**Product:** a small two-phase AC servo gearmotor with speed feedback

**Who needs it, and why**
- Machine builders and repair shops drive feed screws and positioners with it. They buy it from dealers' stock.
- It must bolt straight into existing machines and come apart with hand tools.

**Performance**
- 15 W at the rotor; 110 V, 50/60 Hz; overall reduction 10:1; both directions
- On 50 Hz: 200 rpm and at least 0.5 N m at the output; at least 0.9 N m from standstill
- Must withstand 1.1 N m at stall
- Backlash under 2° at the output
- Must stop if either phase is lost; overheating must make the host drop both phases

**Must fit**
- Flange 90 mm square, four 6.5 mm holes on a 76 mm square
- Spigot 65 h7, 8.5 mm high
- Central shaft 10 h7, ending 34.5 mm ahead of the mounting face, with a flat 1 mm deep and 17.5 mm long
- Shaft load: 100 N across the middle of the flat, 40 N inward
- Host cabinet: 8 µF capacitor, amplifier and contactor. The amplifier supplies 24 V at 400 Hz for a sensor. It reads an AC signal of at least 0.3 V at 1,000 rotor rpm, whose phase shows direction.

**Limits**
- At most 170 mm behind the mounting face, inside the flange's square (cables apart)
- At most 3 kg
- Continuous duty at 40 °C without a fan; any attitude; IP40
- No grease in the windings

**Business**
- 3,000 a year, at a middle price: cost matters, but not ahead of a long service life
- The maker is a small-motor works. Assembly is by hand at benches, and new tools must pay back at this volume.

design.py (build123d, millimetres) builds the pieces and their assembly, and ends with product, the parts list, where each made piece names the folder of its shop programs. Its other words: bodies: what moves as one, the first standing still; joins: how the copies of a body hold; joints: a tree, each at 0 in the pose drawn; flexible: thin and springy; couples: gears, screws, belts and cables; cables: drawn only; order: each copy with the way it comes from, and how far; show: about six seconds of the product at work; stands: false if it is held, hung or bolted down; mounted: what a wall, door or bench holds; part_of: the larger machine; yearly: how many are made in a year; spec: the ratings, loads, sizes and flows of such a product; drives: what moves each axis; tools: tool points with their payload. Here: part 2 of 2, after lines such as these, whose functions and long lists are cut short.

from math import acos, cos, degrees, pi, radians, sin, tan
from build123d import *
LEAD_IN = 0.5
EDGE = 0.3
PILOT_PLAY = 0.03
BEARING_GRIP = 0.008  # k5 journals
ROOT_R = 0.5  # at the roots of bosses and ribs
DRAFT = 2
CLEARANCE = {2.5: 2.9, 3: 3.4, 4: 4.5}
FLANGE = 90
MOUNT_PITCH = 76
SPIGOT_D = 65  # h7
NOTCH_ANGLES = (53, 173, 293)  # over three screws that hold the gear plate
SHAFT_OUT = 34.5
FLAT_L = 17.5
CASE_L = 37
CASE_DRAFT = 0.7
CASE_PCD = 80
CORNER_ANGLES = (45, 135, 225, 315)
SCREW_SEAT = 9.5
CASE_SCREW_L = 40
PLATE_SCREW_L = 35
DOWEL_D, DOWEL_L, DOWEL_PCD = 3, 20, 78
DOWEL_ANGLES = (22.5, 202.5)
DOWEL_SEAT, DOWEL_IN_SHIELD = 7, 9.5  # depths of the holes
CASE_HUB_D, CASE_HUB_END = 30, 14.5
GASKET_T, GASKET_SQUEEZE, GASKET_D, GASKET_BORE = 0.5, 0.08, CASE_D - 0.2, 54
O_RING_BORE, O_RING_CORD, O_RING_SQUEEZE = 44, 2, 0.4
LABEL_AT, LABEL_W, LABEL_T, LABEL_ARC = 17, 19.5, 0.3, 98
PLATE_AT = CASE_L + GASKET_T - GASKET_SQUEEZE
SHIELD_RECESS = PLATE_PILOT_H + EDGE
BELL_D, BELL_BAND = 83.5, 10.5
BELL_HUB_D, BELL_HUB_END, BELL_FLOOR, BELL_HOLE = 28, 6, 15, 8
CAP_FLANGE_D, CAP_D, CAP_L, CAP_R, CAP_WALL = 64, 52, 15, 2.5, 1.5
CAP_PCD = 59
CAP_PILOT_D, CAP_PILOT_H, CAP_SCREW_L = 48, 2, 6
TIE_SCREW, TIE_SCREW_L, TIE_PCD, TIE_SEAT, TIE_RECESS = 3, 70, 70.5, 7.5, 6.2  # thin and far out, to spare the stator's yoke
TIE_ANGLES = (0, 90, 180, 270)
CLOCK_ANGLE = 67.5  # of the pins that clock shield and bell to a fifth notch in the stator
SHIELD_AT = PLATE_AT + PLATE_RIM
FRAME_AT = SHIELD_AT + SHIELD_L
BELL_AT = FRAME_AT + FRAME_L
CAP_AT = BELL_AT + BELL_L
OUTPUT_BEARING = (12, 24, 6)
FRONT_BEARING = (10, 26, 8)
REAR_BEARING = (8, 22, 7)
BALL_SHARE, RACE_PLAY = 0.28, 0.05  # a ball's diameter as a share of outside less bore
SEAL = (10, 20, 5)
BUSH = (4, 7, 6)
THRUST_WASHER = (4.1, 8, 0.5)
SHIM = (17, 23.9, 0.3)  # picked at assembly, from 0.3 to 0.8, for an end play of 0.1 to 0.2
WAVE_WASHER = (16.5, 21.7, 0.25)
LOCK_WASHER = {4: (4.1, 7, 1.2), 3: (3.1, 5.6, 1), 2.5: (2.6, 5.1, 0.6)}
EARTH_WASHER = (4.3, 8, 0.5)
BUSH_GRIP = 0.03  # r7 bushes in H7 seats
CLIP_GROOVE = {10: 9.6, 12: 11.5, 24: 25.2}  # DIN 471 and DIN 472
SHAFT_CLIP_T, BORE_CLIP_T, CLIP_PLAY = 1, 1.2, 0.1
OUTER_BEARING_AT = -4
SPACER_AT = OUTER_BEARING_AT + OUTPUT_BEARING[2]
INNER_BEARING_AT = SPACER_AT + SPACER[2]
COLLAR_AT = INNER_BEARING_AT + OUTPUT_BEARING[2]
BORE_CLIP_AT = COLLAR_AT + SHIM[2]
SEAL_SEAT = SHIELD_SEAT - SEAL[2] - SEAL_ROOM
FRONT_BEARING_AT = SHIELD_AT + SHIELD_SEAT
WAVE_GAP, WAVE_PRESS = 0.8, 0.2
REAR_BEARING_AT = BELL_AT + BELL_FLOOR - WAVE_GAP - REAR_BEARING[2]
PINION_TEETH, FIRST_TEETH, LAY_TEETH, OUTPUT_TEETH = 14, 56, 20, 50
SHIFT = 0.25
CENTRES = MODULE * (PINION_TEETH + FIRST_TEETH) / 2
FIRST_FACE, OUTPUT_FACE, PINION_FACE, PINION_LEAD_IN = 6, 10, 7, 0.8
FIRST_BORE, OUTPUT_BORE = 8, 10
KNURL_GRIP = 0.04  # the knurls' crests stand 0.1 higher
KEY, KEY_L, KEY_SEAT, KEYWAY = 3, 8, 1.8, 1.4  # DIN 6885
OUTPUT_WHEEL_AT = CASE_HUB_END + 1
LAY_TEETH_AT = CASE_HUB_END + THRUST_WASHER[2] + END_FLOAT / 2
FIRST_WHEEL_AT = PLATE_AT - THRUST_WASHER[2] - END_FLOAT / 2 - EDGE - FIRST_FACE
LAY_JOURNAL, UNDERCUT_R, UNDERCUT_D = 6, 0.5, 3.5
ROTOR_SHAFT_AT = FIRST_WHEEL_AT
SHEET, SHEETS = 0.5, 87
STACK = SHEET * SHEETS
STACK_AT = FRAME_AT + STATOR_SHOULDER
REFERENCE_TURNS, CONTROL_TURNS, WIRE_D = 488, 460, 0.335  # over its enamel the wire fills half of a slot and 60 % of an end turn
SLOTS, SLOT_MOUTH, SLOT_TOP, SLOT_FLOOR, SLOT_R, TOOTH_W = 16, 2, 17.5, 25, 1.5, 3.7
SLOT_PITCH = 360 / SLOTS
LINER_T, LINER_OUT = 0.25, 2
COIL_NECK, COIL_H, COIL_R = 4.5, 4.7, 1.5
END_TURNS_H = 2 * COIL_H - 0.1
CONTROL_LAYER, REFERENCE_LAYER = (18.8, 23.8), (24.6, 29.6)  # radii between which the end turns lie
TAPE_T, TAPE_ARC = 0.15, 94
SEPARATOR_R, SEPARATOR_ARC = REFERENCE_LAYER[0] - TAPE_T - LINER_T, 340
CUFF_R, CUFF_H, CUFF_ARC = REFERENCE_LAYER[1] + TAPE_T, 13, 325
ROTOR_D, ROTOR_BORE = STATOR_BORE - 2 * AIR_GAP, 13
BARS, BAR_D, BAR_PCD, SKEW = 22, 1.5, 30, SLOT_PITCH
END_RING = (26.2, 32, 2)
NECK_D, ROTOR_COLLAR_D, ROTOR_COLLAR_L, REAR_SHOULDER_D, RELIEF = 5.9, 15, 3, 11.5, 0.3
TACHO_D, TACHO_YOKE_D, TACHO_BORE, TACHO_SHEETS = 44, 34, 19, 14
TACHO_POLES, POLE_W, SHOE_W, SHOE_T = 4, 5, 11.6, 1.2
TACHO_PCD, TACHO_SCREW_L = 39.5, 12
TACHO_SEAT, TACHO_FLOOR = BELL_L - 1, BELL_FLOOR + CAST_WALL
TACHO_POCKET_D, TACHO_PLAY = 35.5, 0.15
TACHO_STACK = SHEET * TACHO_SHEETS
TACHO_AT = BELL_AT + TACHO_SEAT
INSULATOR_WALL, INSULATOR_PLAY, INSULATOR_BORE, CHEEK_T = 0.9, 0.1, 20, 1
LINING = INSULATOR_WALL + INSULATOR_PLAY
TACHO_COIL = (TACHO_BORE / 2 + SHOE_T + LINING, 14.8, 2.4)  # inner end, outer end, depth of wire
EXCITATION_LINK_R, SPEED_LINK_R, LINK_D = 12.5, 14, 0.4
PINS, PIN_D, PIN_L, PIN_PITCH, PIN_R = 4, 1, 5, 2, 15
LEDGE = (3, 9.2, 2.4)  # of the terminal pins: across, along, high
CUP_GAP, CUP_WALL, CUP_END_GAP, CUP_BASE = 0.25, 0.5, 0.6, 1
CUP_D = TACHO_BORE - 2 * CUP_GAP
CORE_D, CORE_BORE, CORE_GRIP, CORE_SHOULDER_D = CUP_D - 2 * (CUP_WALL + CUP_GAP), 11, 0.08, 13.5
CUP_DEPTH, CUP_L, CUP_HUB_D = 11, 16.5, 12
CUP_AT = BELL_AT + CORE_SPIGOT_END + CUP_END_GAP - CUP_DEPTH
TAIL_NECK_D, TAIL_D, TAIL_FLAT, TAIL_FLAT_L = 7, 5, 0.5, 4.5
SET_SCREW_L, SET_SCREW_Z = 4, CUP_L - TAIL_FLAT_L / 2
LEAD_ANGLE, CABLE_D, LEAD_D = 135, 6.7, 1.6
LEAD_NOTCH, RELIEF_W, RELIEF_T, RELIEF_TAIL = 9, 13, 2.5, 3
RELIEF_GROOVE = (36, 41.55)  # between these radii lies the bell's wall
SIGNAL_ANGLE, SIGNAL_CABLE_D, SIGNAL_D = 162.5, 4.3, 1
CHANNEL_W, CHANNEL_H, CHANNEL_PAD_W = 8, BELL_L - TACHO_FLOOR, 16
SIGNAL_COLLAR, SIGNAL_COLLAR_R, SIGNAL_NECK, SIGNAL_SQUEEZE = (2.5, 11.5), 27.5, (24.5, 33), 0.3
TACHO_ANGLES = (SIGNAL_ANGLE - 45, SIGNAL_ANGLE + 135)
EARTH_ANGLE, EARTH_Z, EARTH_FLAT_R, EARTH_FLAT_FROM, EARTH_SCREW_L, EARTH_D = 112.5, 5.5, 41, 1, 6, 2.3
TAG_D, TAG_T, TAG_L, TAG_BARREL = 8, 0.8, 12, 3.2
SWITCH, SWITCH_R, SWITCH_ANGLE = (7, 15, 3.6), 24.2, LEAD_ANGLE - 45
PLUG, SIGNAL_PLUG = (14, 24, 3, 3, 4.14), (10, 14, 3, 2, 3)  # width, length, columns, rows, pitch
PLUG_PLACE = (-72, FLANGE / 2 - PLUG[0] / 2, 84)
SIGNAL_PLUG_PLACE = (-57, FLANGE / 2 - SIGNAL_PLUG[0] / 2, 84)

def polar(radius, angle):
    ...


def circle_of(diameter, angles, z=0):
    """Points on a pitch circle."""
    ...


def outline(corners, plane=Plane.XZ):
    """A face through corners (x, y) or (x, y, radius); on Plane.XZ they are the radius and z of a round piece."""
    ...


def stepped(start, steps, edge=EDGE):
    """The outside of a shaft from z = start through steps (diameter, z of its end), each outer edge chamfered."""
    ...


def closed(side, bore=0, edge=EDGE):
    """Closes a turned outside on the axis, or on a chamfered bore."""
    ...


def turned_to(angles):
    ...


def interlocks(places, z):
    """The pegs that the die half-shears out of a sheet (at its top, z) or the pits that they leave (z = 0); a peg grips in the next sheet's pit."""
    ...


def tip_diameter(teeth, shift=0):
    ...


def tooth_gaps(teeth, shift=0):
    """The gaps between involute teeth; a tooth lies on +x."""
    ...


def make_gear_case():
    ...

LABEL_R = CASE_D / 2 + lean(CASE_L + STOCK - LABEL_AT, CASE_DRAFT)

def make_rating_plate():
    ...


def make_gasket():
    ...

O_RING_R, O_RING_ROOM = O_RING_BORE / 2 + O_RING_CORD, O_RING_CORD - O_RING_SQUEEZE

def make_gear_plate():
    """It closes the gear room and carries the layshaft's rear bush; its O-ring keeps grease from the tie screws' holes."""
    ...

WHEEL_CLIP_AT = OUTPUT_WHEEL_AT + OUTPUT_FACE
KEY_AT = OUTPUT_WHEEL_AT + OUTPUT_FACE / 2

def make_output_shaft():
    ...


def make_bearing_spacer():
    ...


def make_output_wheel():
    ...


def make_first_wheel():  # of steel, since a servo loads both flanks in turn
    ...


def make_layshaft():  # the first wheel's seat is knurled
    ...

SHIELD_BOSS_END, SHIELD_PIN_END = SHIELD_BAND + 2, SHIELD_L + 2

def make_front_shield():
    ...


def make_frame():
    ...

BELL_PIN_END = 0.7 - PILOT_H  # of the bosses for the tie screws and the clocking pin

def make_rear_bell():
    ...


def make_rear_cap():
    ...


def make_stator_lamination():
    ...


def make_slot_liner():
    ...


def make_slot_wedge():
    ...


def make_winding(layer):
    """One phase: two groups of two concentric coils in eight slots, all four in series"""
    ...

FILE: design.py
def make_reference_winding():
    return make_winding(REFERENCE_LAYER)


def make_control_winding():
    return make_winding(CONTROL_LAYER)


def make_tape(layer):
    """Wound half-lapped round a group's end turns, over the middle of their length"""
    with BuildPart() as tape:
        with BuildSketch(Plane.XZ.rotated((0, 0, -TAPE_ARC / 2))):
            with Locations((sum(layer) / 2, COIL_NECK + END_TURNS_H / 2)):
                RectangleRounded(layer[1] - layer[0] + 2 * TAPE_T, END_TURNS_H + 2 * TAPE_T, COIL_R + TAPE_T)
                RectangleRounded(layer[1] - layer[0], END_TURNS_H, COIL_R, mode=Mode.SUBTRACT)
        revolve(axis=Axis.Z, revolution_arc=TAPE_ARC)
    return tape.part


def film_ring(radius, height, arc):
    with BuildPart() as strip:
        revolve(outline([(radius, 0), (radius + LINER_T, 0), (radius + LINER_T, height), (radius, height)]), Axis.Z, arc)
    return strip.part


def make_phase_separator():
    return film_ring(SEPARATOR_R, END_TURNS_H, SEPARATOR_ARC)


def make_end_cuff():  # between the end turns and the castings
    return film_ring(CUFF_R, CUFF_H, CUFF_ARC)


# Rotor

def make_rotor_lamination():  # as skimmed
    with BuildPart() as sheet:
        with BuildSketch():
            Circle(ROTOR_D / 2)
            Circle(ROTOR_BORE / 2, mode=Mode.SUBTRACT)
            with PolarLocations(BAR_PCD / 2, BARS):
                Circle(BAR_D / 2, mode=Mode.SUBTRACT)
        extrude(amount=SHEET)
    return sheet.part


def skewed_bar():
    """What runs clear through the stepped slots of the skewed stack."""
    with BuildPart() as bar:
        for k in range(5):
            with BuildSketch(Plane.XY.offset(STACK * k / 4)):
                with Locations(polar(BAR_PCD / 2, SKEW * k / 4)):
                    Circle(BAR_D / 2 - 0.03)
        loft()
    return bar.part


def end_ring(foot, way):
    inner, outer, top = END_RING[0] / 2, END_RING[1] / 2, foot + way * END_RING[2]
    with BuildPart() as ring:
        revolve(outline([(inner, foot), (outer, foot), (outer, top, LEAD_IN), (inner + EDGE, top, LEAD_IN)]), Axis.Z)
    return ring.part


def make_rotor_cage():  # cast into the stack; thin bars and rings of alloy give the high resistance that stops a servo on one phase
    with BuildPart() as cage:
        add(end_ring(0, -1))
        add(end_ring(STACK, 1))
        with PolarLocations(0, BARS):
            add(skewed_bar())
    return cage.part


ROTOR_STEPS = {name: (d, at - ROTOR_SHAFT_AT) for name, d, at in (
    ("pinion", tip_diameter(PINION_TEETH, SHIFT), ROTOR_SHAFT_AT + PINION_FACE),
    ("neck", NECK_D, SHIELD_AT + SEAL_SEAT - 0.2),  # run-out for the hob
    ("front journal", FRONT_BEARING[0] + BEARING_GRIP, FRONT_BEARING_AT + FRONT_BEARING[2]),
    ("front shoulder", ROTOR_BORE - RELIEF, STACK_AT - 1),
    ("core seat", ROTOR_BORE + KNURL_GRIP, STACK_AT + STACK),
    ("collar", ROTOR_COLLAR_D, STACK_AT + STACK + ROTOR_COLLAR_L),
    ("rear shoulder", REAR_SHOULDER_D, REAR_BEARING_AT),
    ("rear journal", REAR_BEARING[0] + BEARING_GRIP, REAR_BEARING_AT + REAR_BEARING[2]),
    ("tail neck", TAIL_NECK_D, CUP_AT + CUP_DEPTH),
    ("tail", TAIL_D - PILOT_PLAY, CUP_AT + CUP_L))}
ROTOR_UNDERCUTS = [(FRONT_BEARING[0] - UNDERCUT_R, ROTOR_STEPS["front journal"][1] - UNDERCUT_R), (REAR_BEARING[0] - UNDERCUT_R, ROTOR_STEPS["rear shoulder"][1] + UNDERCUT_R)]


def rotor_side(steps):
    """The pinion's end is pointed, to find its way into mesh."""
    tip = steps[0][0] / 2
    return [(tip - PINION_LEAD_IN, 0), (tip, PINION_LEAD_IN), *stepped(0, steps)[2:]]


def make_rotor_shaft():  # the core's seat is knurled
    with BuildPart() as shaft:
        revolve(outline(closed(rotor_side(list(ROTOR_STEPS.values())))), Axis.Z)
        for (diameter, z), toward in zip(ROTOR_UNDERCUTS, (1, -1)):  # the wheel runs out in them, and the bearings stand square on their shoulders
            with BuildSketch(Plane.XY.offset(z)):
                Circle(diameter / 2 + UNDERCUT_R)
            extrude(amount=toward * UNDERCUT_R)
            with Locations((0, 0, z)):
                Torus(diameter / 2 + UNDERCUT_R, UNDERCUT_R, mode=Mode.SUBTRACT)
        extrude(tooth_gaps(PINION_TEETH, SHIFT), PINION_FACE, mode=Mode.SUBTRACT)
        with Locations((TAIL_D / 2 - TAIL_FLAT, 0, ROTOR_STEPS["tail"][1] - TAIL_FLAT_L)):
            Box(TAIL_D, TAIL_D, TAIL_FLAT_L, align=(Align.MIN, Align.CENTER, Align.MIN), mode=Mode.SUBTRACT)
    return shaft.part


# Tachogenerator: an aluminium cup turns between four poles and a fixed core. Two poles are excited; the cup's eddy currents
# induce a voltage in the other two that goes with the speed, and whose phase turns over with the direction.

def tacho_sketch(lining=0):
    """The poles lie on the diagonals, the slot for the terminals on +x; with a lining the slots are so much smaller."""
    with BuildSketch() as sheet:
        Circle((TACHO_D - TACHO_PLAY) / 2)
        Circle(TACHO_YOKE_D / 2 - lining, mode=Mode.SUBTRACT)
        with PolarLocations(0, TACHO_POLES, CORNER_ANGLES[0]):
            Rectangle(TACHO_YOKE_D / 2 + 1, POLE_W + 2 * lining, align=(Align.MIN, Align.CENTER))
            Rectangle(TACHO_BORE / 2 + SHOE_T + lining, SHOE_W, align=(Align.MIN, Align.CENTER))
        Circle(TACHO_BORE / 2, mode=Mode.SUBTRACT)
    return sheet.sketch


TACHO_NOTCHES, TACHO_INTERLOCKS = CORNER_ANGLES[1::2], circle_of(TACHO_PCD - 1, CORNER_ANGLES[::2])
PIN_PLACES = [(PIN_R, PIN_PITCH * (k - (PINS - 1) / 2)) for k in range(PINS)]


def make_generator_lamination():
    with BuildPart() as sheet:
        extrude(tacho_sketch(), SHEET)
        with BuildSketch():  # notches for its screws
            with turned_to(TACHO_NOTCHES), Locations((TACHO_D / 2, 0)):
                SlotCenterToCenter(TACHO_D - TACHO_PCD, CLEARANCE[2.5])
        extrude(amount=SHEET, mode=Mode.SUBTRACT)
        add(interlocks(TACHO_INTERLOCKS, SHEET))
        add(interlocks(TACHO_INTERLOCKS, 0), mode=Mode.SUBTRACT)
    return sheet.part


def make_core_lamination():
    return make_ring(CORE_BORE, CORE_D, SHEET)


def make_generator_insulator():
    """One on each end of the stack, which begins at z = 0: it covers the poles' ends and lines half of each slot."""
    inner, outer, depth = TACHO_COIL
    with BuildSketch() as plan:
        add(tacho_sketch(LINING))
        Circle(TACHO_YOKE_D / 2 - INSULATOR_PLAY, mode=Mode.INTERSECT)
        Circle(INSULATOR_BORE / 2, mode=Mode.SUBTRACT)
    with BuildSketch() as linings:
        add(plan.sketch)
        add(tacho_sketch(INSULATOR_PLAY), mode=Mode.SUBTRACT)
    with BuildPart() as insulator:
        extrude(plan.sketch, -LINING)
        for face in linings.sketch.faces():
            with BuildPart() as lining:
                extrude(face, TACHO_STACK / 2 - INSULATOR_PLAY, dir=(0, 0, 1))
                draft(lining.faces().filter_by(Plane.XY, reverse=True), Plane.XY, DRAFT / 4)
        with BuildSketch(Plane.XY.offset(-LINING)):  # cheeks that keep the coils
            with PolarLocations(inner, TACHO_POLES, CORNER_ANGLES[0]):
                Rectangle(CHEEK_T, SHOE_W, align=(Align.MAX, Align.CENTER))
            with PolarLocations(outer, TACHO_POLES, CORNER_ANGLES[0]):
                Rectangle(CHEEK_T, POLE_W + 2 * LINING, align=(Align.MIN, Align.CENTER))
        extrude(amount=-depth, taper=DRAFT / 2)
        with BuildSketch(Plane.XY.offset(-LINING)):  # ledge for the terminal pins
            with Locations((PIN_R, 0)):
                Rectangle(*LEDGE[:2])
            Circle(TACHO_YOKE_D / 2 - LINING / 2, mode=Mode.INTERSECT)
        extrude(amount=LEDGE[2])
        with Locations(*PIN_PLACES):
            Hole(PIN_D / 2)
    return insulator.part


def make_generator_winding(link_r):
    """Two coils on opposite poles, on the insulators, and the wire that joins them in front"""
    inner, outer, depth = TACHO_COIL
    width, height, end = POLE_W + 2 * LINING, TACHO_STACK + 2 * LINING, -LINING - depth
    with BuildPart() as coil:
        with BuildSketch(Plane.YZ.offset(inner)):
            with Locations((0, TACHO_STACK / 2)):
                RectangleRounded(width + 2 * depth, height + 2 * depth, depth)
                Rectangle(width, height, mode=Mode.SUBTRACT)
        extrude(amount=outer - inner)
        with Locations((link_r, 0, end)):
            Cylinder(LINK_D, 4 * LINK_D)
    with BuildPart() as winding:
        with PolarLocations(0, 2):
            add(coil.part)
        with BuildSketch(Plane.XZ):
            with Locations((link_r, end - LINK_D)):
                Circle(LINK_D / 2)
        revolve(axis=Axis.Z, revolution_arc=180)
    return winding.part


CUP_OUTSIDE = [(CUP_D / 2, 0), (CUP_D / 2, CUP_DEPTH + CUP_BASE), (CUP_HUB_D / 2, CUP_DEPTH + CUP_BASE), (CUP_HUB_D / 2, CUP_L)]
CUP_INSIDE = [(CUP_D / 2 - CUP_WALL, 0), (CUP_D / 2 - CUP_WALL, CUP_DEPTH), (TAIL_D / 2 + EDGE, CUP_DEPTH), (TAIL_D / 2, CUP_DEPTH + EDGE)]


def make_drag_cup():
    with BuildPart() as cup:
        revolve(outline([*CUP_OUTSIDE, (TAIL_D / 2, CUP_L), *CUP_INSIDE[::-1]]), Axis.Z)
        with BuildSketch(Plane.YZ):
            with Locations((0, SET_SCREW_Z)):
                Circle(3 / 2)
        extrude(amount=CUP_HUB_D, mode=Mode.SUBTRACT)
    return cup.part


# Bought parts

def make_ring(bore, outside, width, edge=0):
    with BuildPart() as ring:
        with BuildSketch():
            Circle(outside / 2)
            Circle(bore / 2, mode=Mode.SUBTRACT)
        extrude(amount=width)
        if edge:
            chamfer(ring.edges().filter_by(GeomType.CIRCLE), edge)
    return ring.part


def make_inner_ring(bore, outside, width):
    blank = make_ring(bore, bore + 0.32 * (outside - bore), width, EDGE)
    with BuildPart() as ring:
        add(blank)
        with Locations((0, 0, width / 2)):  # raceway
            Torus((bore + outside) / 4, BALL_SHARE * (outside - bore) / 2 + RACE_PLAY, mode=Mode.SUBTRACT)
    return ring.part


def make_outer_ring(bore, outside, width):
    inner, land, outer = bore / 2 + 0.16 * (outside - bore) + RACE_PLAY, outside / 2 - 0.14 * (outside - bore), outside / 2
    half = [(inner, EDGE), (land, EDGE), (land, 0), (outer - EDGE, 0), (outer, EDGE)]
    with BuildPart() as ring:
        revolve(outline(half + [(r, width - z) for r, z in half[::-1]]), Axis.Z)
        with Locations((0, 0, width / 2)):
            Torus((bore + outside) / 4, BALL_SHARE * (outside - bore) / 2)
    return ring.part


def make_lip_seal():
    bore, outer, width = SEAL[0] / 2, SEAL[1] / 2 + 0.05, SEAL[2]
    with BuildPart() as seal:
        revolve(outline([(outer - EDGE, 0), (outer, EDGE), (outer, width), (bore + 1, width), (bore - 0.1, 1.5), (bore + 0.6, 0.5), (bore + 1.8, 0.5),
                         (bore + 2, width - 1.3), (outer - 1.3, width - 1.3), (outer - 1.3, 0)]), Axis.Z)
    return seal.part


def make_o_ring():
    with BuildPart() as ring:
        Torus((O_RING_BORE + O_RING_CORD) / 2, O_RING_CORD / 2)
    return ring.part


def make_wave_washer():
    bore, outside, thickness = WAVE_WASHER
    rise = WAVE_GAP + 2 * WAVE_PRESS - thickness
    with BuildPart() as wave:
        for angle in range(0, 121, 10):
            with BuildSketch(Plane.XZ.rotated((0, 0, angle))):
                with Locations(((bore + outside) / 4, WAVE_PRESS - thickness / 2 - rise * (1 + sin(radians(3 * angle))) / 2)):
                    Rectangle((outside - bore) / 2, thickness)
        loft()
    with BuildPart() as washer:
        with PolarLocations(0, 3):
            add(wave.part)
    return washer.part


def make_circlip(size, inside=False):
    groove, way = CLIP_GROOVE[size] / 2, -1 if inside else 1
    band, lug = (2.1, 2) if inside else (1.4, 1.55)
    with BuildPart() as clip:
        with BuildSketch():
            with Locations((-0.4 * way, 0)):
                free_edge = Circle(groove + way * band, mode=Mode.PRIVATE)
            seat = Circle(groove, mode=Mode.PRIVATE)
            add(seat - free_edge if inside else free_edge - seat)
            eyes = [polar(groove + way * (lug + 0.15), side * degrees((lug + 0.6) / (groove + way * lug))) for side in (1, -1)]
            with Locations(*eyes):
                Circle(lug)
                Circle(lug / 2, mode=Mode.SUBTRACT)
            Rectangle(size, 1.6, align=(Align.MIN, Align.CENTER), mode=Mode.SUBTRACT)
        extrude(amount=BORE_CLIP_T if inside else SHAFT_CLIP_T)
    return clip.part


def make_key():
    with BuildPart() as key:
        with BuildSketch(Plane.YZ):
            SlotOverall(KEY_L, KEY, rotation=90)
        extrude(amount=KEY)
    return key.part


def make_dowel():
    with BuildPart() as dowel:
        revolve(outline(closed(stepped(0, [(DOWEL_D, DOWEL_L)]))), Axis.Z)
    return dowel.part


def shank(size, length):
    return [(0, -length), (0.38 * size, -length), (size / 2, 0.12 * size - length), (size / 2, 0)]


def make_socket_screw(size, length):
    head, key = {2.5: (4.5, 2), 3: (5.5, 2.5), 4: (7, 3)}[size]
    with BuildPart() as screw:
        revolve(outline([*shank(size, length), (head / 2, 0), (head / 2, size, size / 10), (0, size)]), Axis.Z)
        with BuildSketch(Plane.XY.offset(size)):
            RegularPolygon(key / 2, 6, major_radius=False)
        extrude(amount=-0.55 * size, mode=Mode.SUBTRACT)
    return screw.part


def make_pan_screw(size, length):
    head, height = {2.5: (5, 2.1), 4: (8, 3.1)}[size]
    with BuildPart() as screw:
        revolve(outline([*shank(size, length), (head / 2, 0), (head / 2, height, height / 2), (0, height)]), Axis.Z)
        with BuildSketch(Plane.XY.offset(height)):
            with turned_to((0, 90)):
                Rectangle(0.55 * head, 0.12 * head)
        extrude(amount=-0.6 * height, mode=Mode.SUBTRACT)
    return screw.part


def make_set_screw():
    with BuildPart() as screw:
        revolve(outline([*shank(3, SET_SCREW_L), (0, 0)]), Axis.Z)
        with BuildSketch():
            RegularPolygon(0.75, 6, major_radius=False)
        extrude(amount=-1.5, mode=Mode.SUBTRACT)
    return screw.part


def make_strain_relief():
    """Moulded on the motor cable's sheath, which runs along x. Its square neck and two flanges take twist, pull and push to the bell's wall."""
    inner, outer = RELIEF_GROOVE
    with BuildPart() as relief:
        with BuildSketch():
            with Locations(((inner + outer) / 2, 0)):
                Rectangle(outer - inner, LEAD_NOTCH)
            with Locations((inner - RELIEF_T / 2, 0), (outer + RELIEF_T / 2, 0)):
                Rectangle(RELIEF_T, RELIEF_W)
        extrude(amount=LEAD_NOTCH / 2, both=True)
        with BuildSketch(Plane.YZ.offset(outer + RELIEF_T)):
            Circle(LEAD_NOTCH / 2 - 0.1)
        extrude(amount=RELIEF_TAIL, taper=5)
        with BuildSketch(Plane.YZ):
            Circle(CABLE_D / 2)
        extrude(amount=BELL_D, mode=Mode.SUBTRACT)
    return relief.part


def make_signal_relief():
    """Moulded on the generator cable's sheath, which runs along x. Its collar lies in the bell's cross slot, and the cap presses it down."""
    inner, outer = SIGNAL_NECK
    with BuildPart() as relief:
        with BuildSketch(Plane.XY.offset(-CHANNEL_H / 2)) as plan:
            with Locations(((inner + outer) / 2, 0)):
                Rectangle(outer - inner, CHANNEL_W)
            with Locations((SIGNAL_COLLAR_R, 0)):
                Rectangle(*SIGNAL_COLLAR)
            fillet(plan.vertices(), ROOT_R)
        extrude(amount=CHANNEL_H + SIGNAL_SQUEEZE)
        with BuildSketch(Plane.YZ.offset(outer)):
            Circle(CHANNEL_H / 2 - 0.1)
        extrude(amount=RELIEF_TAIL, taper=5)
        with BuildSketch(Plane.YZ):
            Circle(SIGNAL_CABLE_D / 2)
        extrude(amount=BELL_D, mode=Mode.SUBTRACT)
    return relief.part


def make_terminal_pin():
    with BuildPart() as terminal:
        revolve(outline(closed(stepped(0, [(PIN_D, PIN_L)], 0.15))), Axis.Z)
    return terminal.part


def make_earth_tag():
    with BuildPart() as tag:
        with BuildSketch():
            Circle(TAG_D / 2)
            Rectangle(TAG_L, TAG_BARREL - 0.6, align=(Align.MIN, Align.CENTER))
            Circle(EARTH_WASHER[0] / 2, mode=Mode.SUBTRACT)
        extrude(amount=TAG_T)
        with BuildSketch(Plane.YZ.offset(TAG_L)):
            with Locations((0, TAG_BARREL / 2 + 0.1)):
                Circle(TAG_BARREL / 2)
        extrude(amount=-5)
    return tag.part


def make_thermal_switch():
    with BuildPart() as switch:
        Box(*SWITCH, align=(Align.CENTER, Align.CENTER, Align.MIN))
        fillet(switch.edges().filter_by(Axis.Y), 1)
    return switch.part


def make_plug(width, length, columns, rows, pitch):
    """The leads enter at z = 0; a rib keys it."""
    with BuildPart() as plug:
        with BuildSketch():
            RectangleRounded(width, width, 1)
            with Locations((0, -width / 2)):
                Rectangle(3, 2.4)
        extrude(amount=-length)
        with BuildSketch(Plane.XY.offset(-length)):
            with GridLocations(pitch, pitch, columns, rows):
                Circle(0.39 * pitch)
        extrude(amount=length / 3, mode=Mode.SUBTRACT)
    return plug.part


# Places

AXIS = Location((0, 0, FLANGE / 2), (-90, 0, 0))
FACING_FRONT = Rot(180, 0, 0)
FLAT_UP = -90


def at(station, radius=0, angle=0):
    """A place so far behind the mounting face, turned about the motor's axis and then moved out from it."""
    return AXIS * Rot(0, 0, angle) * Pos(radius, 0, station)


def lay(station):
    return AXIS * Pos(0, CENTRES, station)


CASE_HEAD_AT = SCREW_SEAT - LOCK_WASHER[4][2]
TIE_HEAD_AT = SHIELD_AT + TIE_SEAT - LOCK_WASHER[TIE_SCREW][2]
SLOT_ANGLES = [SLOT_PITCH * (k + 0.5) for k in range(SLOTS)]
STACK_ENDS = (at(STACK_AT) * FACING_FRONT, at(STACK_AT + STACK))  # z points away from the stack
REFERENCE_ANGLE = LEAD_ANGLE - 90  # the leads come in between the reference winding's two groups
EXIT = at(BELL_AT + LEAD_NOTCH / 2, 0, LEAD_ANGLE)  # x runs out along the cable, z to the rear
SIGNAL_EXIT = at(BELL_AT + TACHO_FLOOR + CHANNEL_H / 2, 0, SIGNAL_ANGLE)
TACHO_PLACE = at(TACHO_AT, 0, SIGNAL_ANGLE)
EARTH_PLACE = at(BELL_AT + EARTH_Z, EARTH_FLAT_R, EARTH_ANGLE) * Rot(0, 90, 180)  # z points outward, x to the rear
ROTOR_TURN = -4 * 360 / PINION_TEETH  # here the key reaches the set screw between two of the generator's poles
SWITCH_PLACE = at(STACK_AT + STACK + COIL_NECK + END_TURNS_H + TAPE_T, SWITCH_R, SWITCH_ANGLE)


def on_groups(angle):
    """The places of a phase's four groups of end turns, the front ones first."""
    return [end * Rot(0, 0, side * angle + pole) for end, side in zip(STACK_ENDS, (-1, 1)) for pole in (0, 180)]


if __name__ == "__main__":
    stator_sheet, rotor_sheet, tacho_sheet = make_stator_lamination(), make_rotor_lamination(), make_generator_lamination()
    liner, wedge, separator, cuff = make_slot_liner(), make_slot_wedge(), make_phase_separator(), make_end_cuff()
    core_sheet, insulator = make_core_lamination(), make_generator_insulator()
    assembly = Compound(children=[
        at(0) * make_gear_case(),  # Gear case-1
        at(LABEL_AT, LABEL_R, 270) * Rot(0, -CASE_DRAFT, 0) * Pos(-LABEL_R, 0, 0) * Rot(0, 0, -LABEL_ARC / 2) * make_rating_plate(),  # Rating plate-1
        at(CASE_L - GASKET_SQUEEZE / 2) * make_gasket(),  # Gasket-1
        at(PLATE_AT) * make_gear_plate(),  # Gear plate-1
        *[at(CASE_L - DOWEL_SEAT, DOWEL_PCD / 2, a) * make_dowel() for a in DOWEL_ANGLES],  # Dowel
        *[at(CASE_HEAD_AT, SPIGOT_D / 2, a) * make_ring(*LOCK_WASHER[4]) for a in NOTCH_ANGLES],  # Plate washer
        *[at(CASE_HEAD_AT, SPIGOT_D / 2, a) * FACING_FRONT * make_socket_screw(4, PLATE_SCREW_L) for a in NOTCH_ANGLES],  # Plate screw
        *[at(CASE_HEAD_AT, CASE_PCD / 2, a) * make_ring(*LOCK_WASHER[4]) for a in CORNER_ANGLES],  # Case washer
        *[at(CASE_HEAD_AT, CASE_PCD / 2, a) * FACING_FRONT * make_socket_screw(4, CASE_SCREW_L) for a in CORNER_ANGLES],  # Case screw
        at(-SHAFT_OUT, 0, FLAT_UP) * make_output_shaft(),  # Output shaft-1
        *[at(z) * make_inner_ring(*OUTPUT_BEARING) for z in (OUTER_BEARING_AT, INNER_BEARING_AT)],  # Output bearing inner ring
        *[at(z) * make_outer_ring(*OUTPUT_BEARING) for z in (OUTER_BEARING_AT, INNER_BEARING_AT)],  # Output bearing outer ring
        at(SPACER_AT) * make_bearing_spacer(),  # Bearing spacer-1
        at(OUTER_BEARING_AT - SHAFT_CLIP_T) * make_circlip(OUTPUT_BEARING[0]),  # Shaft circlip-1

        at(COLLAR_AT) * make_ring(*SHIM),  # Shim-1
        at(BORE_CLIP_AT) * make_circlip(OUTPUT_BEARING[1], inside=True),  # Bore circlip-1
        at(KEY_AT, OUTPUT_BORE / 2 - KEY_SEAT, FLAT_UP) * make_key(),  # Key-1
        at(OUTPUT_WHEEL_AT, 0, FLAT_UP) * make_output_wheel(),  # Output wheel-1
        at(WHEEL_CLIP_AT) * make_circlip(OUTPUT_BORE),  # Wheel circlip-1
        *[lay(z) * make_ring(BUSH[0], BUSH[1] + BUSH_GRIP, BUSH[2], 0.2) for z in (CASE_HUB_END - BUSH[2], PLATE_AT)],  # Bush
        *[lay(z) * make_ring(*THRUST_WASHER) for z in (CASE_HUB_END, PLATE_AT - THRUST_WASHER[2])],  # Thrust washer
        lay(LAY_TEETH_AT - LAY_JOURNAL) * Rot(0, 0, 180 / LAY_TEETH) * make_layshaft(),  # Layshaft-1
        lay(FIRST_WHEEL_AT) * make_first_wheel(),  # First wheel-1
        at(SHIELD_AT + SHIELD_RECESS - O_RING_ROOM / 2) * make_o_ring(),  # O-ring-1
        at(SHIELD_AT) * make_front_shield(),  # Front shield-1
        at(SHIELD_AT + SEAL_SEAT) * make_lip_seal(),  # Lip seal-1
        at(FRAME_AT) * make_frame(),  # Frame-1
        at(BELL_AT) * make_rear_bell(),  # Rear bell-1
        *[at(TIE_HEAD_AT, TIE_PCD / 2, a) * make_ring(*LOCK_WASHER[TIE_SCREW]) for a in TIE_ANGLES],  # Tie washer
        *[at(TIE_HEAD_AT, TIE_PCD / 2, a) * FACING_FRONT * make_socket_screw(TIE_SCREW, TIE_SCREW_L) for a in TIE_ANGLES],  # Tie screw
        *[at(z, TIE_PCD / 2, CLOCK_ANGLE) * make_dowel() for z in (SHIELD_AT + SHIELD_PIN_END - DOWEL_SEAT, BELL_AT + BELL_PIN_END + DOWEL_SEAT - DOWEL_L)],  # Clocking pin
        *[at(STACK_AT + k * SHEET) * stator_sheet for k in range(SHEETS)],  # Stator lamination
        *[at(STACK_AT - LINER_OUT, 0, a) * liner for a in SLOT_ANGLES],  # Slot liner
        *[at(STACK_AT - LINER_OUT, 0, a) * wedge for a in SLOT_ANGLES],  # Slot wedge
        at(STACK_AT, 0, REFERENCE_ANGLE) * make_reference_winding(),  # Reference winding-1
        at(STACK_AT, 0, LEAD_ANGLE) * make_control_winding(),  # Control winding-1
        *[place * make_tape(REFERENCE_LAYER) for place in on_groups(REFERENCE_ANGLE)],  # Reference tape
        *[place * make_tape(CONTROL_LAYER) for place in on_groups(LEAD_ANGLE)],  # Control tape
        *[end * Pos(0, 0, COIL_NECK) * Rot(0, 0, LEAD_ANGLE + 180 - SEPARATOR_ARC / 2) * separator for end in STACK_ENDS],  # Phase separator
        *[end * Pos(0, 0, LINER_OUT) * Rot(0, 0, LEAD_ANGLE + 180 - CUFF_ARC / 2) * cuff for end in STACK_ENDS],  # End cuff
        SWITCH_PLACE * make_thermal_switch(),  # Thermal switch-1
        at(ROTOR_SHAFT_AT, 0, ROTOR_TURN) * make_rotor_shaft(),  # Rotor shaft-1
        *[at(STACK_AT + k * SHEET, 0, SKEW * (k + 0.5) / SHEETS) * rotor_sheet for k in range(SHEETS)],  # Rotor lamination
        at(STACK_AT) * make_rotor_cage(),  # Rotor cage-1
        at(FRONT_BEARING_AT) * make_inner_ring(*FRONT_BEARING),  # Front bearing inner ring-1
        at(FRONT_BEARING_AT) * make_outer_ring(*FRONT_BEARING),  # Front bearing outer ring-1
        at(REAR_BEARING_AT) * make_inner_ring(*REAR_BEARING),  # Rear bearing inner ring-1
        at(REAR_BEARING_AT) * make_outer_ring(*REAR_BEARING),  # Rear bearing outer ring-1
        at(BELL_AT + BELL_FLOOR) * make_wave_washer(),  # Wave washer-1
        *[TACHO_PLACE * Pos(0, 0, k * SHEET) * tacho_sheet for k in range(TACHO_SHEETS)],  # Generator lamination
        *[TACHO_PLACE * Pos(0, 0, k * SHEET) * core_sheet for k in range(TACHO_SHEETS)],  # Core lamination
        *[TACHO_PLACE * end * insulator for end in (Pos(0, 0, 0), Pos(0, 0, TACHO_STACK) * FACING_FRONT)],  # Generator insulator
        *[TACHO_PLACE * Pos(x, y, LEDGE[2] - LINING - PIN_L) * make_terminal_pin() for x, y in PIN_PLACES],  # Terminal pin
        TACHO_PLACE * Rot(0, 0, CORNER_ANGLES[0]) * make_generator_winding(EXCITATION_LINK_R),  # Excitation winding-1
        TACHO_PLACE * Rot(0, 0, CORNER_ANGLES[1]) * make_generator_winding(SPEED_LINK_R),  # Generator winding-1
        *[at(TACHO_AT + TACHO_STACK, TACHO_PCD / 2, a) * make_ring(*LOCK_WASHER[2.5]) for a in TACHO_ANGLES],  # Generator washer
        *[at(TACHO_AT + TACHO_STACK + LOCK_WASHER[2.5][2], TACHO_PCD / 2, a) * make_socket_screw(2.5, TACHO_SCREW_L) for a in TACHO_ANGLES],  # Generator screw
        at(CUP_AT, 0, ROTOR_TURN) * make_drag_cup(),  # Drag cup-1
        at(CUP_AT + SET_SCREW_Z, TAIL_D / 2 - TAIL_FLAT + SET_SCREW_L, ROTOR_TURN) * Rot(0, 90, 0) * make_set_screw(),  # Set screw-1
        at(CAP_AT) * make_rear_cap(),  # Rear cap-1
        *[at(CAP_AT + CAP_WALL, CAP_PCD / 2, a) * make_ring(*LOCK_WASHER[2.5]) for a in CORNER_ANGLES],  # Cap washer
        *[at(CAP_AT + CAP_WALL + LOCK_WASHER[2.5][2], CAP_PCD / 2, a) * make_pan_screw(2.5, CAP_SCREW_L) for a in CORNER_ANGLES],  # Cap screw
        EARTH_PLACE * make_earth_tag(),  # Earth tag-1
        EARTH_PLACE * Pos(0, 0, TAG_T) * make_ring(*EARTH_WASHER),  # Earth washer-1
        EARTH_PLACE * Pos(0, 0, TAG_T + EARTH_WASHER[2]) * make_pan_screw(4, EARTH_SCREW_L),  # Earth screw-1
        EXIT * make_strain_relief(),  # Strain relief-1
        SIGNAL_EXIT * make_signal_relief(),  # Signal strain relief-1
        AXIS * Pos(PLUG_PLACE) * make_plug(*PLUG),  # Plug-1
        AXIS * Pos(SIGNAL_PLUG_PLACE) * make_plug(*SIGNAL_PLUG),  # Signal plug-1
    ])


# Wiring, assembly and use

FRONT, REAR, UP = [0, -1, 0], [0, 1, 0], [0, 0, 1]
INWARD, OUTWARD, REARWARD = (-1, 0, 0), (1, 0, 0), (0, 0, 1)


def spot(place, point=(0, 0, 0)):
    return [round(v, 3) for v in (place * Pos(point)).position]


def way(place, direction):
    return [round(v, 4) for v in ((place * Pos(direction)).position - place.position).normalized()]


def via(place, point, direction):
    return ["housing", spot(place, point), way(place, direction)]


def cable(colour, diameter, *points):
    return {"d": diameter, "finish": f"{colour} plastic", "through": list(points)}


def motor_core(colour, angle, *inside):
    """From its place in the motor cable, where the sheath ends in the strain relief, to its joint on the end turns."""
    return cable(colour, LEAD_D, via(EXIT, (RELIEF_GROOVE[0], *polar(LEAD_D + 0.05, angle)), INWARD), *inside)


def signal_core(colour, angle, pin_place):
    """From its place in the generator cable to its terminal pin."""
    x, y = pin_place
    return cable(colour, SIGNAL_D, via(SIGNAL_EXIT, (SIGNAL_NECK[0], *polar(0.75 * SIGNAL_D, angle)), INWARD), via(SIGNAL_EXIT, (x + PIN_D / 2, y, -0.2), INWARD))


def coil_end(pin_place):
    """The wire from a terminal pin to the nearer coil."""
    x, y = pin_place
    side, z = (1 if y > 0 else -1), -LINING - 2
    return {"d": 0.2, "finish": "copper", "through": [via(TACHO_PLACE, (x - PIN_D / 2, y, z), (-1, side, 0)),
                                                      via(TACHO_PLACE * Rot(0, 0, 45 * side), (TACHO_COIL[0] + abs(y) / 2, -side * (POLE_W / 2 + LINING + 1), z), (0, side, 0))]}


def copies(name, count):
    return [f"{name}-{k + 1}" for k in range(count)]


def put(names, side, travel):
    return {"put": [names] if isinstance(names, str) else names, "from": side, "travel": travel}


def stacked(names, travel=1):
    return [put(name, REAR, travel) for name in names]


def wound(*names):
    return {"put": list(names), "in_place": "wound"}


def screwed(name, count, side, length, travel):
    """Each screw takes its lock washer first, and the two go in together."""
    pairs = zip(copies(f"{name} screw", count), copies(f"{name} washer", count))
    sets = [{"group": f"{screw} with washer", "steps": [{"put": [screw]}, put(washer, [-v for v in side], length + 1)]} for screw, washer in pairs]
    return [*sets, put(["@" + one["group"] for one in sets], side, travel)]


def bearing(name, k=1):
    return [f"{name} bearing inner ring-{k}", f"{name} bearing outer ring-{k}"]


def made(folder, material, finish, **flags):
    return {"folder": folder, "material": material, "finish": finish, **flags}


BLACK = "#0d0e14 gloss paint"
STATOR_STACK, ROTOR_STACK, GENERATOR_STACK = copies("Stator lamination", SHEETS), copies("Rotor lamination", SHEETS), copies("Generator lamination", TACHO_SHEETS)
CORE_STACK, LINERS, WEDGES = copies("Core lamination", TACHO_SHEETS), copies("Slot liner", SLOTS), copies("Slot wedge", SLOTS)
PHASES = ["Reference winding-1" if abs(cos(radians(a - LEAD_ANGLE))) > cos(radians(45)) else "Control winding-1" for a in SLOT_ANGLES]
# On 110 V with 8 uF, and the control voltage in quadrature with the reference winding's, the warm rotor gives 15 W at 2,000 rpm on 50 Hz and at 2,850 rpm on 60 Hz.
# It then loses about 35 W, which takes the windings to about 90 C in a machine of 40 C; teeth and the yoke behind the notches carry 1.5 T (1.65 at idle), the rest of the yoke 1.1 T.
# The cage has 210 ohm, seen from the control winding, against a reactance of 200 on 60 Hz: on one phase alone, the other open or shorted, the rotor stops.
WATTS, ROTOR_RPM, STALL_TORQUE, MESH_EFFICIENCY = 15, 2000, 0.13, 0.9  # speed and torque follow from winding and cage
RATIO = FIRST_TEETH / PINION_TEETH * OUTPUT_TEETH / LAY_TEETH
RATED_TORQUE = round(WATTS / (ROTOR_RPM * pi / 30) * RATIO * MESH_EFFICIENCY ** 2, 2)
PEAK_TORQUE = round(STALL_TORQUE * RATIO * MESH_EFFICIENCY ** 2, 1)
LOAD_POINT = spot(at(FLAT_L / 2 - SHAFT_OUT))

product = {
    "name": "AC servo gearmotor, 15 W, 1:10",
    "yearly": 3000,
    "pieces": {
        # Pads, spigot rim, fits and threads are masked and stay bright; each piece has one finish here
        "Gear case": made("gear_case", "aluminium A380", BLACK),
        "Rating plate": made("rating_plate", "aluminium 1050-H14", BLACK),
        "Gasket": made("gasket", "card", "black card"),
        "Gear plate": made("gear_plate", "aluminium 6061-T6", "aluminium"),
        "Output shaft": made("output_shaft", "steel C45", "blackened steel"),
        "Bearing spacer": made("bearing_spacer", "free-cutting steel 11SMnPb30", "steel"),
        "Output wheel": made("output_wheel", "alloy steel 42CrMo4", "steel"),
        "Layshaft": made("layshaft", "alloy steel 42CrMo4", "steel"),
        "First wheel": made("first_wheel", "alloy steel 42CrMo4", "steel"),
        "Front shield": made("front_shield", "aluminium A380", BLACK),
        "Frame": made("frame", "aluminium 6061-T6", BLACK, set=True),
        "Rear bell": made("rear_bell", "aluminium A380", BLACK),
        "Rear cap": made("rear_cap", "aluminium A380", BLACK),
        # The strip for all laminations is bought fully annealed, with its insulating coat on both faces
        "Stator lamination": made("stator_lamination", "electrical steel M400-50A", "steel"),
        "Rotor lamination": made("rotor_lamination", "electrical steel M400-50A", "steel"),
        "Generator lamination": made("generator_lamination", "electrical steel M400-50A", "steel"),
        "Core lamination": made("core_lamination", "electrical steel M400-50A", "steel"),
        "Slot liner": made("slot_liner", "PET", "white plastic", flexible=True),
        "Slot wedge": made("slot_wedge", "PET", "white plastic", flexible=True),
        "Phase separator": made("phase_separator", "PET", "white plastic", flexible=True),
        "End cuff": made("end_cuff", "PET", "white plastic", flexible=True),
        "Rotor cage": made("rotor_cage", "aluminium A380", "aluminium"),
        "Rotor shaft": made("rotor_shaft", "alloy steel 42CrMo4", "steel"),
        "Drag cup": made("drag_cup", "aluminium 6061-T6", "aluminium"),
        "Generator insulator": made("generator_insulator", "PA6-GF30", "white plastic"),
        # Only wire and tape are bought: the maker winds them on, and laces and varnishes the stator. Each winding is one solid
        "Reference winding": {"bought": f"enamelled copper wire {WIRE_D}, class F, {REFERENCE_TURNS} turns, reference phase", "material": "copper", "finish": "copper", "grams": 95},
        "Control winding": {"bought": f"enamelled copper wire {WIRE_D}, class F, {CONTROL_TURNS} turns, control phase", "material": "copper", "finish": "copper", "grams": 80},
        **{f"{name} tape": {"bought": f"polyester electrical tape 9 x {TAPE_T / 2}, self-adhesive, half-lapped on the {name.lower()} phase", "material": "PET", "finish": "yellow plastic"}
           for name in ("Reference", "Control")},
        "Excitation winding": {"bought": "enamelled copper wire 0.08, 2 x 650 turns", "material": "copper", "finish": "copper", "grams": 2.5},
        "Generator winding": {"bought": "enamelled copper wire 0.063, 2 x 1000 turns", "material": "copper", "finish": "copper", "grams": 2.5},
        "Terminal pin": {"bought": f"tinned solder terminal pin {PIN_D} x {PIN_L}, barbed", "material": "brass C260", "finish": "zinc steel"},
        # The output bearings are sealed (2RS), the rotor's are shielded (2Z); named by size alone
        **{f"{name} bearing {ring} ring": {"bought": f"BEARING {number}"} for name, number in (("Output", 6901), ("Front", 6000), ("Rear", 608)) for ring in ("inner", "outer")},
        "Bush": {"bought": "oil-filled sintered bronze bush 4 x 7 x 6", "material": "sintered bronze", "finish": "bronze", "grams": 1},
        "Thrust washer": {"bought": "hardened shim washer DIN 988 4 x 8 x 0.5", "material": "spring steel", "finish": "steel"},
        "Shim": {"bought": f"shim washer DIN 988 17 x 24 x {SHIM[2]}", "material": "spring steel", "finish": "steel"},
        "Lip seal": {"bought": "radial shaft lip seal 10 x 20 x 5 NBR, springless, for grease", "material": "rubber NBR", "finish": "black rubber", "grams": 2},
        "O-ring": {"bought": f"ORING {O_RING_BORE}x{O_RING_CORD}", "material": "rubber NBR", "finish": "black rubber"},
        "Wave washer": {"bought": "wave spring washer 16.5 x 21.7 x 0.25, 25 N as fitted", "material": "spring steel", "finish": "blackened steel", "flexible": True},
        "Shaft circlip": {"bought": "circlip DIN 471 12 x 1", "material": "spring steel", "finish": "blackened steel", "flexible": True},
        "Wheel circlip": {"bought": "circlip DIN 471 10 x 1", "material": "spring steel", "finish": "blackened steel", "flexible": True},
        "Bore circlip": {"bought": "circlip DIN 472 24 x 1.2", "material": "spring steel", "finish": "blackened steel", "flexible": True},
        "Key": {"bought": f"parallel key DIN 6885 A {KEY} x {KEY} x {KEY_L}", "material": "steel C45", "finish": "steel"},
        **{name: {"bought": f"ISO2338 {DOWEL_D}x{DOWEL_L}"} for name in ("Dowel", "Clocking pin")},
        **{f"{name} washer": {"bought": f"spring lock washer DIN 7980 {size}", "material": "spring steel", "finish": "blackened steel"}
           for name, size in (("Plate", 4), ("Case", 4), ("Tie", TIE_SCREW))},
        "Plate screw": {"bought": f"ISO4762 M4x{PLATE_SCREW_L}", "finish": "blackened steel"},
        "Case screw": {"bought": f"ISO4762 M4x{CASE_SCREW_L}", "finish": "blackened steel"},
        "Tie screw": {"bought": f"ISO4762 M{TIE_SCREW}x{TIE_SCREW_L}"},
        "Generator screw": {"bought": f"ISO4762 M2.5x{TACHO_SCREW_L}"},
        "Generator washer": {"bought": "spring lock washer DIN 127 2.5", "material": "spring steel", "finish": "zinc steel"},
        "Set screw": {"bought": f"ISO4026 M3x{SET_SCREW_L}"},  # bought with a locking patch on its thread
        "Cap screw": {"bought": f"ISO7045 M2.5x{CAP_SCREW_L}", "finish": BLACK},
        "Cap washer": {"bought": "spring lock washer DIN 127 2.5", "material": "spring steel", "finish": BLACK},
        "Earth screw": {"bought": f"ISO7045 M4x{EARTH_SCREW_L}"},
        "Earth washer": {"bought": "serrated lock washer DIN 6798 4.3", "material": "spring steel", "finish": "zinc steel"},
        "Earth tag": {"bought": "crimp ring terminal DIN 46234 4-1", "material": "copper", "finish": "zinc steel"},
        "Thermal switch": {"bought": "thermal cut-out switch KSD9700, opens at 120 C, 250 V 5 A", "material": "PBT-GF30", "finish": "white plastic", "grams": 2},
        "Strain relief": {"bought": f"slide-in cable strain relief grommet, neck {LEAD_NOTCH} square, moulded on the {CABLE_D} cable, holds 100 N", "material": "TPU", "finish": "black rubber"},
        "Signal strain relief": {"bought": f"lay-in cable strain relief grommet with collar, moulded on the {SIGNAL_CABLE_D} cable, holds 50 N", "material": "TPU", "finish": "black rubber"},
        "Plug": {"bought": "keyed 9-way connector plug, pitch 4.14, 250 V 5 A, with crimp contacts", "material": "PA6", "finish": "black plastic", "grams": 5},
        "Signal plug": {"bought": "keyed 6-way connector plug, pitch 3, 50 V 1 A, with crimp contacts", "material": "PA6", "finish": "black plastic", "grams": 2},
    },
    "bodies": {
        "housing": ["Gear case-1"],
        "output": ["Output shaft-1", "Output wheel-1", "Key-1", "Bearing spacer-1", "Shaft circlip-1", "Wheel circlip-1", *copies("Output bearing inner ring", 2)],
        "layshaft": ["Layshaft-1", "First wheel-1"],
        "rotor": ["Rotor shaft-1", "Rotor cage-1", *ROTOR_STACK, "Front bearing inner ring-1", "Rear bearing inner ring-1", "Drag cup-1", "Set screw-1"],
    },
    "joins": [
        ["Rating plate-1", "Gear case-1", "glue"],
        *[[dowel, "Gear case-1", "press"] for dowel in copies("Dowel", 2)],
        ["Clocking pin-1", "Front shield-1", "press"], ["Clocking pin-2", "Rear bell-1", "press"],
        ["Bush-1", "Gear case-1", "press"], ["Bush-2", "Gear plate-1", "press"], ["Lip seal-1", "Front shield-1", "press"],
        *[[ring, "Output shaft-1", "press"] for ring in copies("Output bearing inner ring", 2)],
        ["Shaft circlip-1", "Output shaft-1", "snap"], ["Wheel circlip-1", "Output shaft-1", "snap"], ["Bore circlip-1", "Gear case-1", "snap"],
        ["First wheel-1", "Layshaft-1", "press"],
        *[[sheet, before, "press"] for stack in (STATOR_STACK, GENERATOR_STACK) for before, sheet in zip(stack, stack[1:])],  # by their interlocks
        *[[sheet, "Frame-1", "press"] for sheet in STATOR_STACK],  # a shrink fit, with the frame warmed to 150 C
        ["Frame-1", STATOR_STACK[-1], "stake"],
        *[[liner, STATOR_STACK[0], "glue"] for liner in LINERS],
        *[[strip, phase, "glue"] for strips in (LINERS, WEDGES) for strip, phase in zip(strips, PHASES)],
        *[[tape, f"{name} winding-1", "glue"] for name in ("Reference", "Control") for tape in copies(f"{name} tape", 4)],
        *[[strip, tape, "glue"] for name in ("Phase separator", "End cuff") for strip, tape in zip(copies(name, 2), copies("Reference tape", 4)[::2])],
        ["Thermal switch-1", "Reference tape-3", "glue"], ["Thermal switch-1", "Control tape-3", "glue"],
        *[[sheet, "Rotor shaft-1", "press"] for sheet in ROTOR_STACK],
        *[["Rotor cage-1", sheet, "overmould"] for sheet in ROTOR_STACK],  # die-cast through the stack
        ["Front bearing inner ring-1", "Rotor shaft-1", "press"], ["Rear bearing inner ring-1", "Rotor shaft-1", "press"],
        *[[sheet, "Rear bell-1", "press"] for sheet in CORE_STACK],
        *[[terminal, "Generator insulator-1", "press"] for terminal in copies("Terminal pin", PINS)],
        *[[f"{name} winding-1", insulator, "tie"] for name in ("Excitation", "Generator") for insulator in copies("Generator insulator", 2)],
    ],
    "joints": [
        {"name": "output", "type": "hinge", "on": "housing", "moves": "output", "at": spot(at(0)), "axis": REAR},
        {"name": "layshaft", "type": "hinge", "on": "housing", "moves": "layshaft", "at": spot(lay(FIRST_WHEEL_AT)), "axis": REAR},
        {"name": "rotor", "type": "hinge", "on": "housing", "moves": "rotor", "at": spot(at(STACK_AT)), "axis": REAR},
    ],
    "couples": [
        {"follows": "layshaft", "drive": "output", "ratio": -OUTPUT_TEETH / LAY_TEETH, "between": ["Layshaft-1", "Output wheel-1"]},
        {"follows": "rotor", "drive": "layshaft", "ratio": -FIRST_TEETH / PINION_TEETH, "between": ["Rotor shaft-1", "First wheel-1"]},
    ],
    "drives": [{"joint": "output", "by": ["Control winding-1", "Rotor cage-1"], "rated": RATED_TORQUE, "peak": PEAK_TORQUE, "speed": 6 * ROTOR_RPM / RATIO, "brake": False}],
    "tools": [{"on": "Output shaft-1", "at": LOAD_POINT, "payload_kg": 10}],
    # Capacitor (8 uF, 250 V AC), a 1 A fuse for each phase, stop contactor and servo amplifier stand in the host's cabinet; the contactor cuts both phases.
    # Motor cable, 6 x 0.5 mm2, 300 V, to the 9-way plug:
    #   Reference phase: 110 V AC through the capacitor, 0.5 A at stall, 0.75 A at idle on 60 Hz (up to 250 V on the capacitor, 165 V on the winding); red and white.
    #   Control phase: 0 to 110 V AC from the amplifier, whose carrier is set 40 degrees ahead of the line; 0.8 A at most; blue and black.
    #   Thermal switch, on the end turns of both phases: in the contactor's holding circuit, so that it cuts both, and nothing starts again by itself; two grey.
    # Generator cable, 4 x 0.14 mm2 with a screen, to the 6-way plug; it stays on the cap's side of the bell, apart from the mains:
    #   Excitation: 24 V, 400 Hz, 0.06 A from the amplifier; two brown.
    #   Speed: about 0.4 V at 1,000 rpm, 400 Hz, in phase with the excitation one way and against it the other; to the amplifier's demodulator; two yellow.
    # Protective earth: green-yellow, 0.75 mm2, from the 9-way plug to the tag under its own screw and serrated washer, on a bare flat of the rear bell; longer than the cable.
    "cables": [
        cable("black", CABLE_D, via(AXIS * Pos(PLUG_PLACE), (0, 0, 0), REARWARD), via(AXIS, (-52, 41, 115), (1, 0, 0.4)),
              via(EXIT, (RELIEF_GROOVE[1] + RELIEF_T + RELIEF_TAIL, 0, 0), INWARD), via(EXIT, (RELIEF_GROOVE[0], 0, 0), INWARD)),
        motor_core("red", 180, via(EXIT, (REFERENCE_LAYER[1] - 1.5, -3, 0), (-1, -0.5, 0))),
        motor_core("white", 0, via(EXIT, (REFERENCE_LAYER[1] - 1.5, 3, 0), (-1, 0.5, 0))),
        motor_core("blue", 240, via(EXIT, (CONTROL_LAYER[1], -0.85, -1.4), INWARD)),
        motor_core("black", 300, via(EXIT, (CONTROL_LAYER[1], 0.85, -1.4), INWARD)),
        motor_core("grey", 120, via(EXIT, (31, -1.2, 3), (-1, -0.4, 0.7)), via(SWITCH_PLACE, (1.7, SWITCH[1] / 2, SWITCH[2] / 2), (0, -1, 0))),
        motor_core("grey", 60, via(EXIT, (28.5, 0.8, 3.6), (-1, -0.35, 0.5)), via(SWITCH_PLACE, (-1.7, SWITCH[1] / 2, SWITCH[2] / 2), (0, -1, 0))),
        cable("green", EARTH_D, via(AXIS * Pos(PLUG_PLACE), (-PLUG[4], PLUG[4], 0), REARWARD), via(AXIS, (-70, 43, 118), (0.6, 0, 1)), via(AXIS, (-30, 43, 144), (1, -0.1, 0)),
              via(EARTH_PLACE, (TAG_L, 0, TAG_BARREL / 2), INWARD)),
        cable("grey", SIGNAL_CABLE_D, via(AXIS * Pos(SIGNAL_PLUG_PLACE), (0, 0, 0), REARWARD), via(AXIS, (-57, 23, 115), (0, -0.5, 1)),
              via(SIGNAL_EXIT, (SIGNAL_NECK[1] + RELIEF_TAIL, 0, 0), INWARD), via(SIGNAL_EXIT, (SIGNAL_NECK[0], 0, 0), INWARD)),
        *map(signal_core, ("yellow", "yellow", "brown", "brown"), (135, 225, 315, 45), PIN_PLACES), *map(coil_end, PIN_PLACES),
    ],
    "order": [
        # The die interlocks the stator's and the generator's sheets to packs; the others are weighed out and gathered on a mandrel. None is laid sheet by sheet
        {"put": STATOR_STACK[:1]}, *stacked(STATOR_STACK[1:]), put(LINERS, REAR, 50),
        # The inserter pushes a phase's wedges in with its coils, in one stroke
        put([wedge for wedge, phase in zip(WEDGES, PHASES) if phase == "Reference winding-1"], REAR, 50), wound("Reference winding-1"), wound(*copies("Reference tape", 4)),
        put("Phase separator-1", FRONT, 12), put("Phase separator-2", REAR, 12),
        put([wedge for wedge, phase in zip(WEDGES, PHASES) if phase == "Control winding-1"], REAR, 62), wound("Control winding-1"), wound(*copies("Control tape", 4)),
        put("End cuff-1", FRONT, 15), put("End cuff-2", REAR, 15), put("Thermal switch-1", REAR, 10), put("Frame-1", FRONT, 70),
        # The motor cable comes with strain relief and plug; its cores are joined and laced to the end turns, and the bell slides over the strain relief's neck
        put("Strain relief-1", REAR, 15), put("Plug-1", [-1, 0, 0], 5),
        {"group": "rear bell", "steps": [
            {"put": ["Rear bell-1"]}, put("Clocking pin-2", FRONT, 15), *stacked(CORE_STACK, 10),
            {"group": "generator stator", "steps": [
                {"put": GENERATOR_STACK[:1]}, *stacked(GENERATOR_STACK[1:]), put("Generator insulator-1", FRONT, 10), put("Generator insulator-2", REAR, 10),
                put(copies("Terminal pin", PINS), FRONT, 8), wound("Excitation winding-1"), wound("Generator winding-1")]},
            # The generator's cable is soldered to the pins first, and sinks into its channel with them
            put("@generator stator", REAR, 15), put("Signal strain relief-1", REAR, 15), *screwed("Generator", 2, REAR, TACHO_SCREW_L, 20), put("Wave washer-1", FRONT, 25)]},
        put("@rear bell", REAR, 25), put("Signal plug-1", UP, 15),
        {"group": "rotor", "steps": [
            {"put": ROTOR_STACK[:1]}, *stacked(ROTOR_STACK[1:]), put("Rotor cage-1", REAR, 45),  # the cage is cast in place, not pushed on
            put("Rotor shaft-1", REAR, 90),  # the core is then skimmed true to the journals
            put(bearing("Front"), FRONT, 35), put(bearing("Rear"), REAR, 30)]},
        put("@rotor", FRONT, 100),
        {"group": "front shield", "steps": [{"put": ["Front shield-1"]}, put(["Lip seal-1", "Clocking pin-1"], REAR, 20)]},
        put("@front shield", FRONT, 35), *screwed("Tie", 4, FRONT, TIE_SCREW_L, 100),
        {"group": "gearhead", "steps": [
            {"put": ["Gear case-1"]}, put(["Bush-1", *copies("Dowel", 2)], REAR, 40),
            {"group": "output shaft", "steps": [
                {"put": ["Output shaft-1"]}, put(bearing("Output", 2), FRONT, 55), put("Bearing spacer-1", FRONT, 50), put(bearing("Output", 1), FRONT, 45),
                put("Shaft circlip-1", FRONT, 40), put("Key-1", UP, 15)]},
            put("@output shaft", REAR, 80), put("Shim-1", REAR, 35), put("Bore circlip-1", REAR, 35), put("Output wheel-1", REAR, 30), put("Wheel circlip-1", REAR, 20),
            put("Thrust washer-1", REAR, 30),
            {"group": "layshaft", "steps": [{"put": ["Layshaft-1"]}, put("First wheel-1", REAR, 20)]},
            put("@layshaft", REAR, 40), put("Thrust washer-2", REAR, 15), put("Gasket-1", REAR, 15),
            {"group": "gear plate", "steps": [{"put": ["Gear plate-1"]}, put("Bush-2", FRONT, 10)]},
            # 15 g of grease go in before the plate, and a dab keeps the O-ring in its recess; grease is no piece here
            put("@gear plate", REAR, 20), *screwed("Plate", 3, FRONT, PLATE_SCREW_L, 80), put("O-ring-1", REAR, 10), put("Rating plate-1", UP, 25)]},
        # The dowels enter the shield 3 mm before the teeth meet; the rotor's tail is still open, and is turned until they mesh
        put("@gearhead", FRONT, 20), *screwed("Case", 4, FRONT, CASE_SCREW_L, 85),
        put("Drag cup-1", REAR, 20), put("Set screw-1", way(at(0, 0, ROTOR_TURN), OUTWARD), 45), put("Rear cap-1", REAR, 20), *screwed("Cap", 4, REAR, CAP_SCREW_L, 25),
        put("Earth tag-1", way(EARTH_PLACE, (0, 0, 1)), 5), *screwed("Earth", 1, way(EARTH_PLACE, (0, 0, 1)), EARTH_SCREW_L, 10),
    ],
    "show": [{"move": {"output": 90}, "seconds": 1}, {"move": {"output": -90}, "seconds": 1.5}, {"move": {"output": 720}, "seconds": 3.5, "steady": True}],
    "stands": False, "mounted": ["Gear case-1"], "part_of": "machine tool",
    "spec": {
        "grams": 2500,
        "volts": 110, "watts": WATTS, "ip": 40,
        "mates": [["Gear case-1", f"holes {MOUNT_PITCH}"]],
        "loads": [{"on": "Output shaft-1", "newtons": 100, "way": [0, 0, -1], "at": LOAD_POINT}, {"on": "Output shaft-1", "newtons": 40, "way": REAR, "at": spot(at(-SHAFT_OUT))},
                  {"joint": "output", "newton_metres": PEAK_TORQUE}],
    },
}
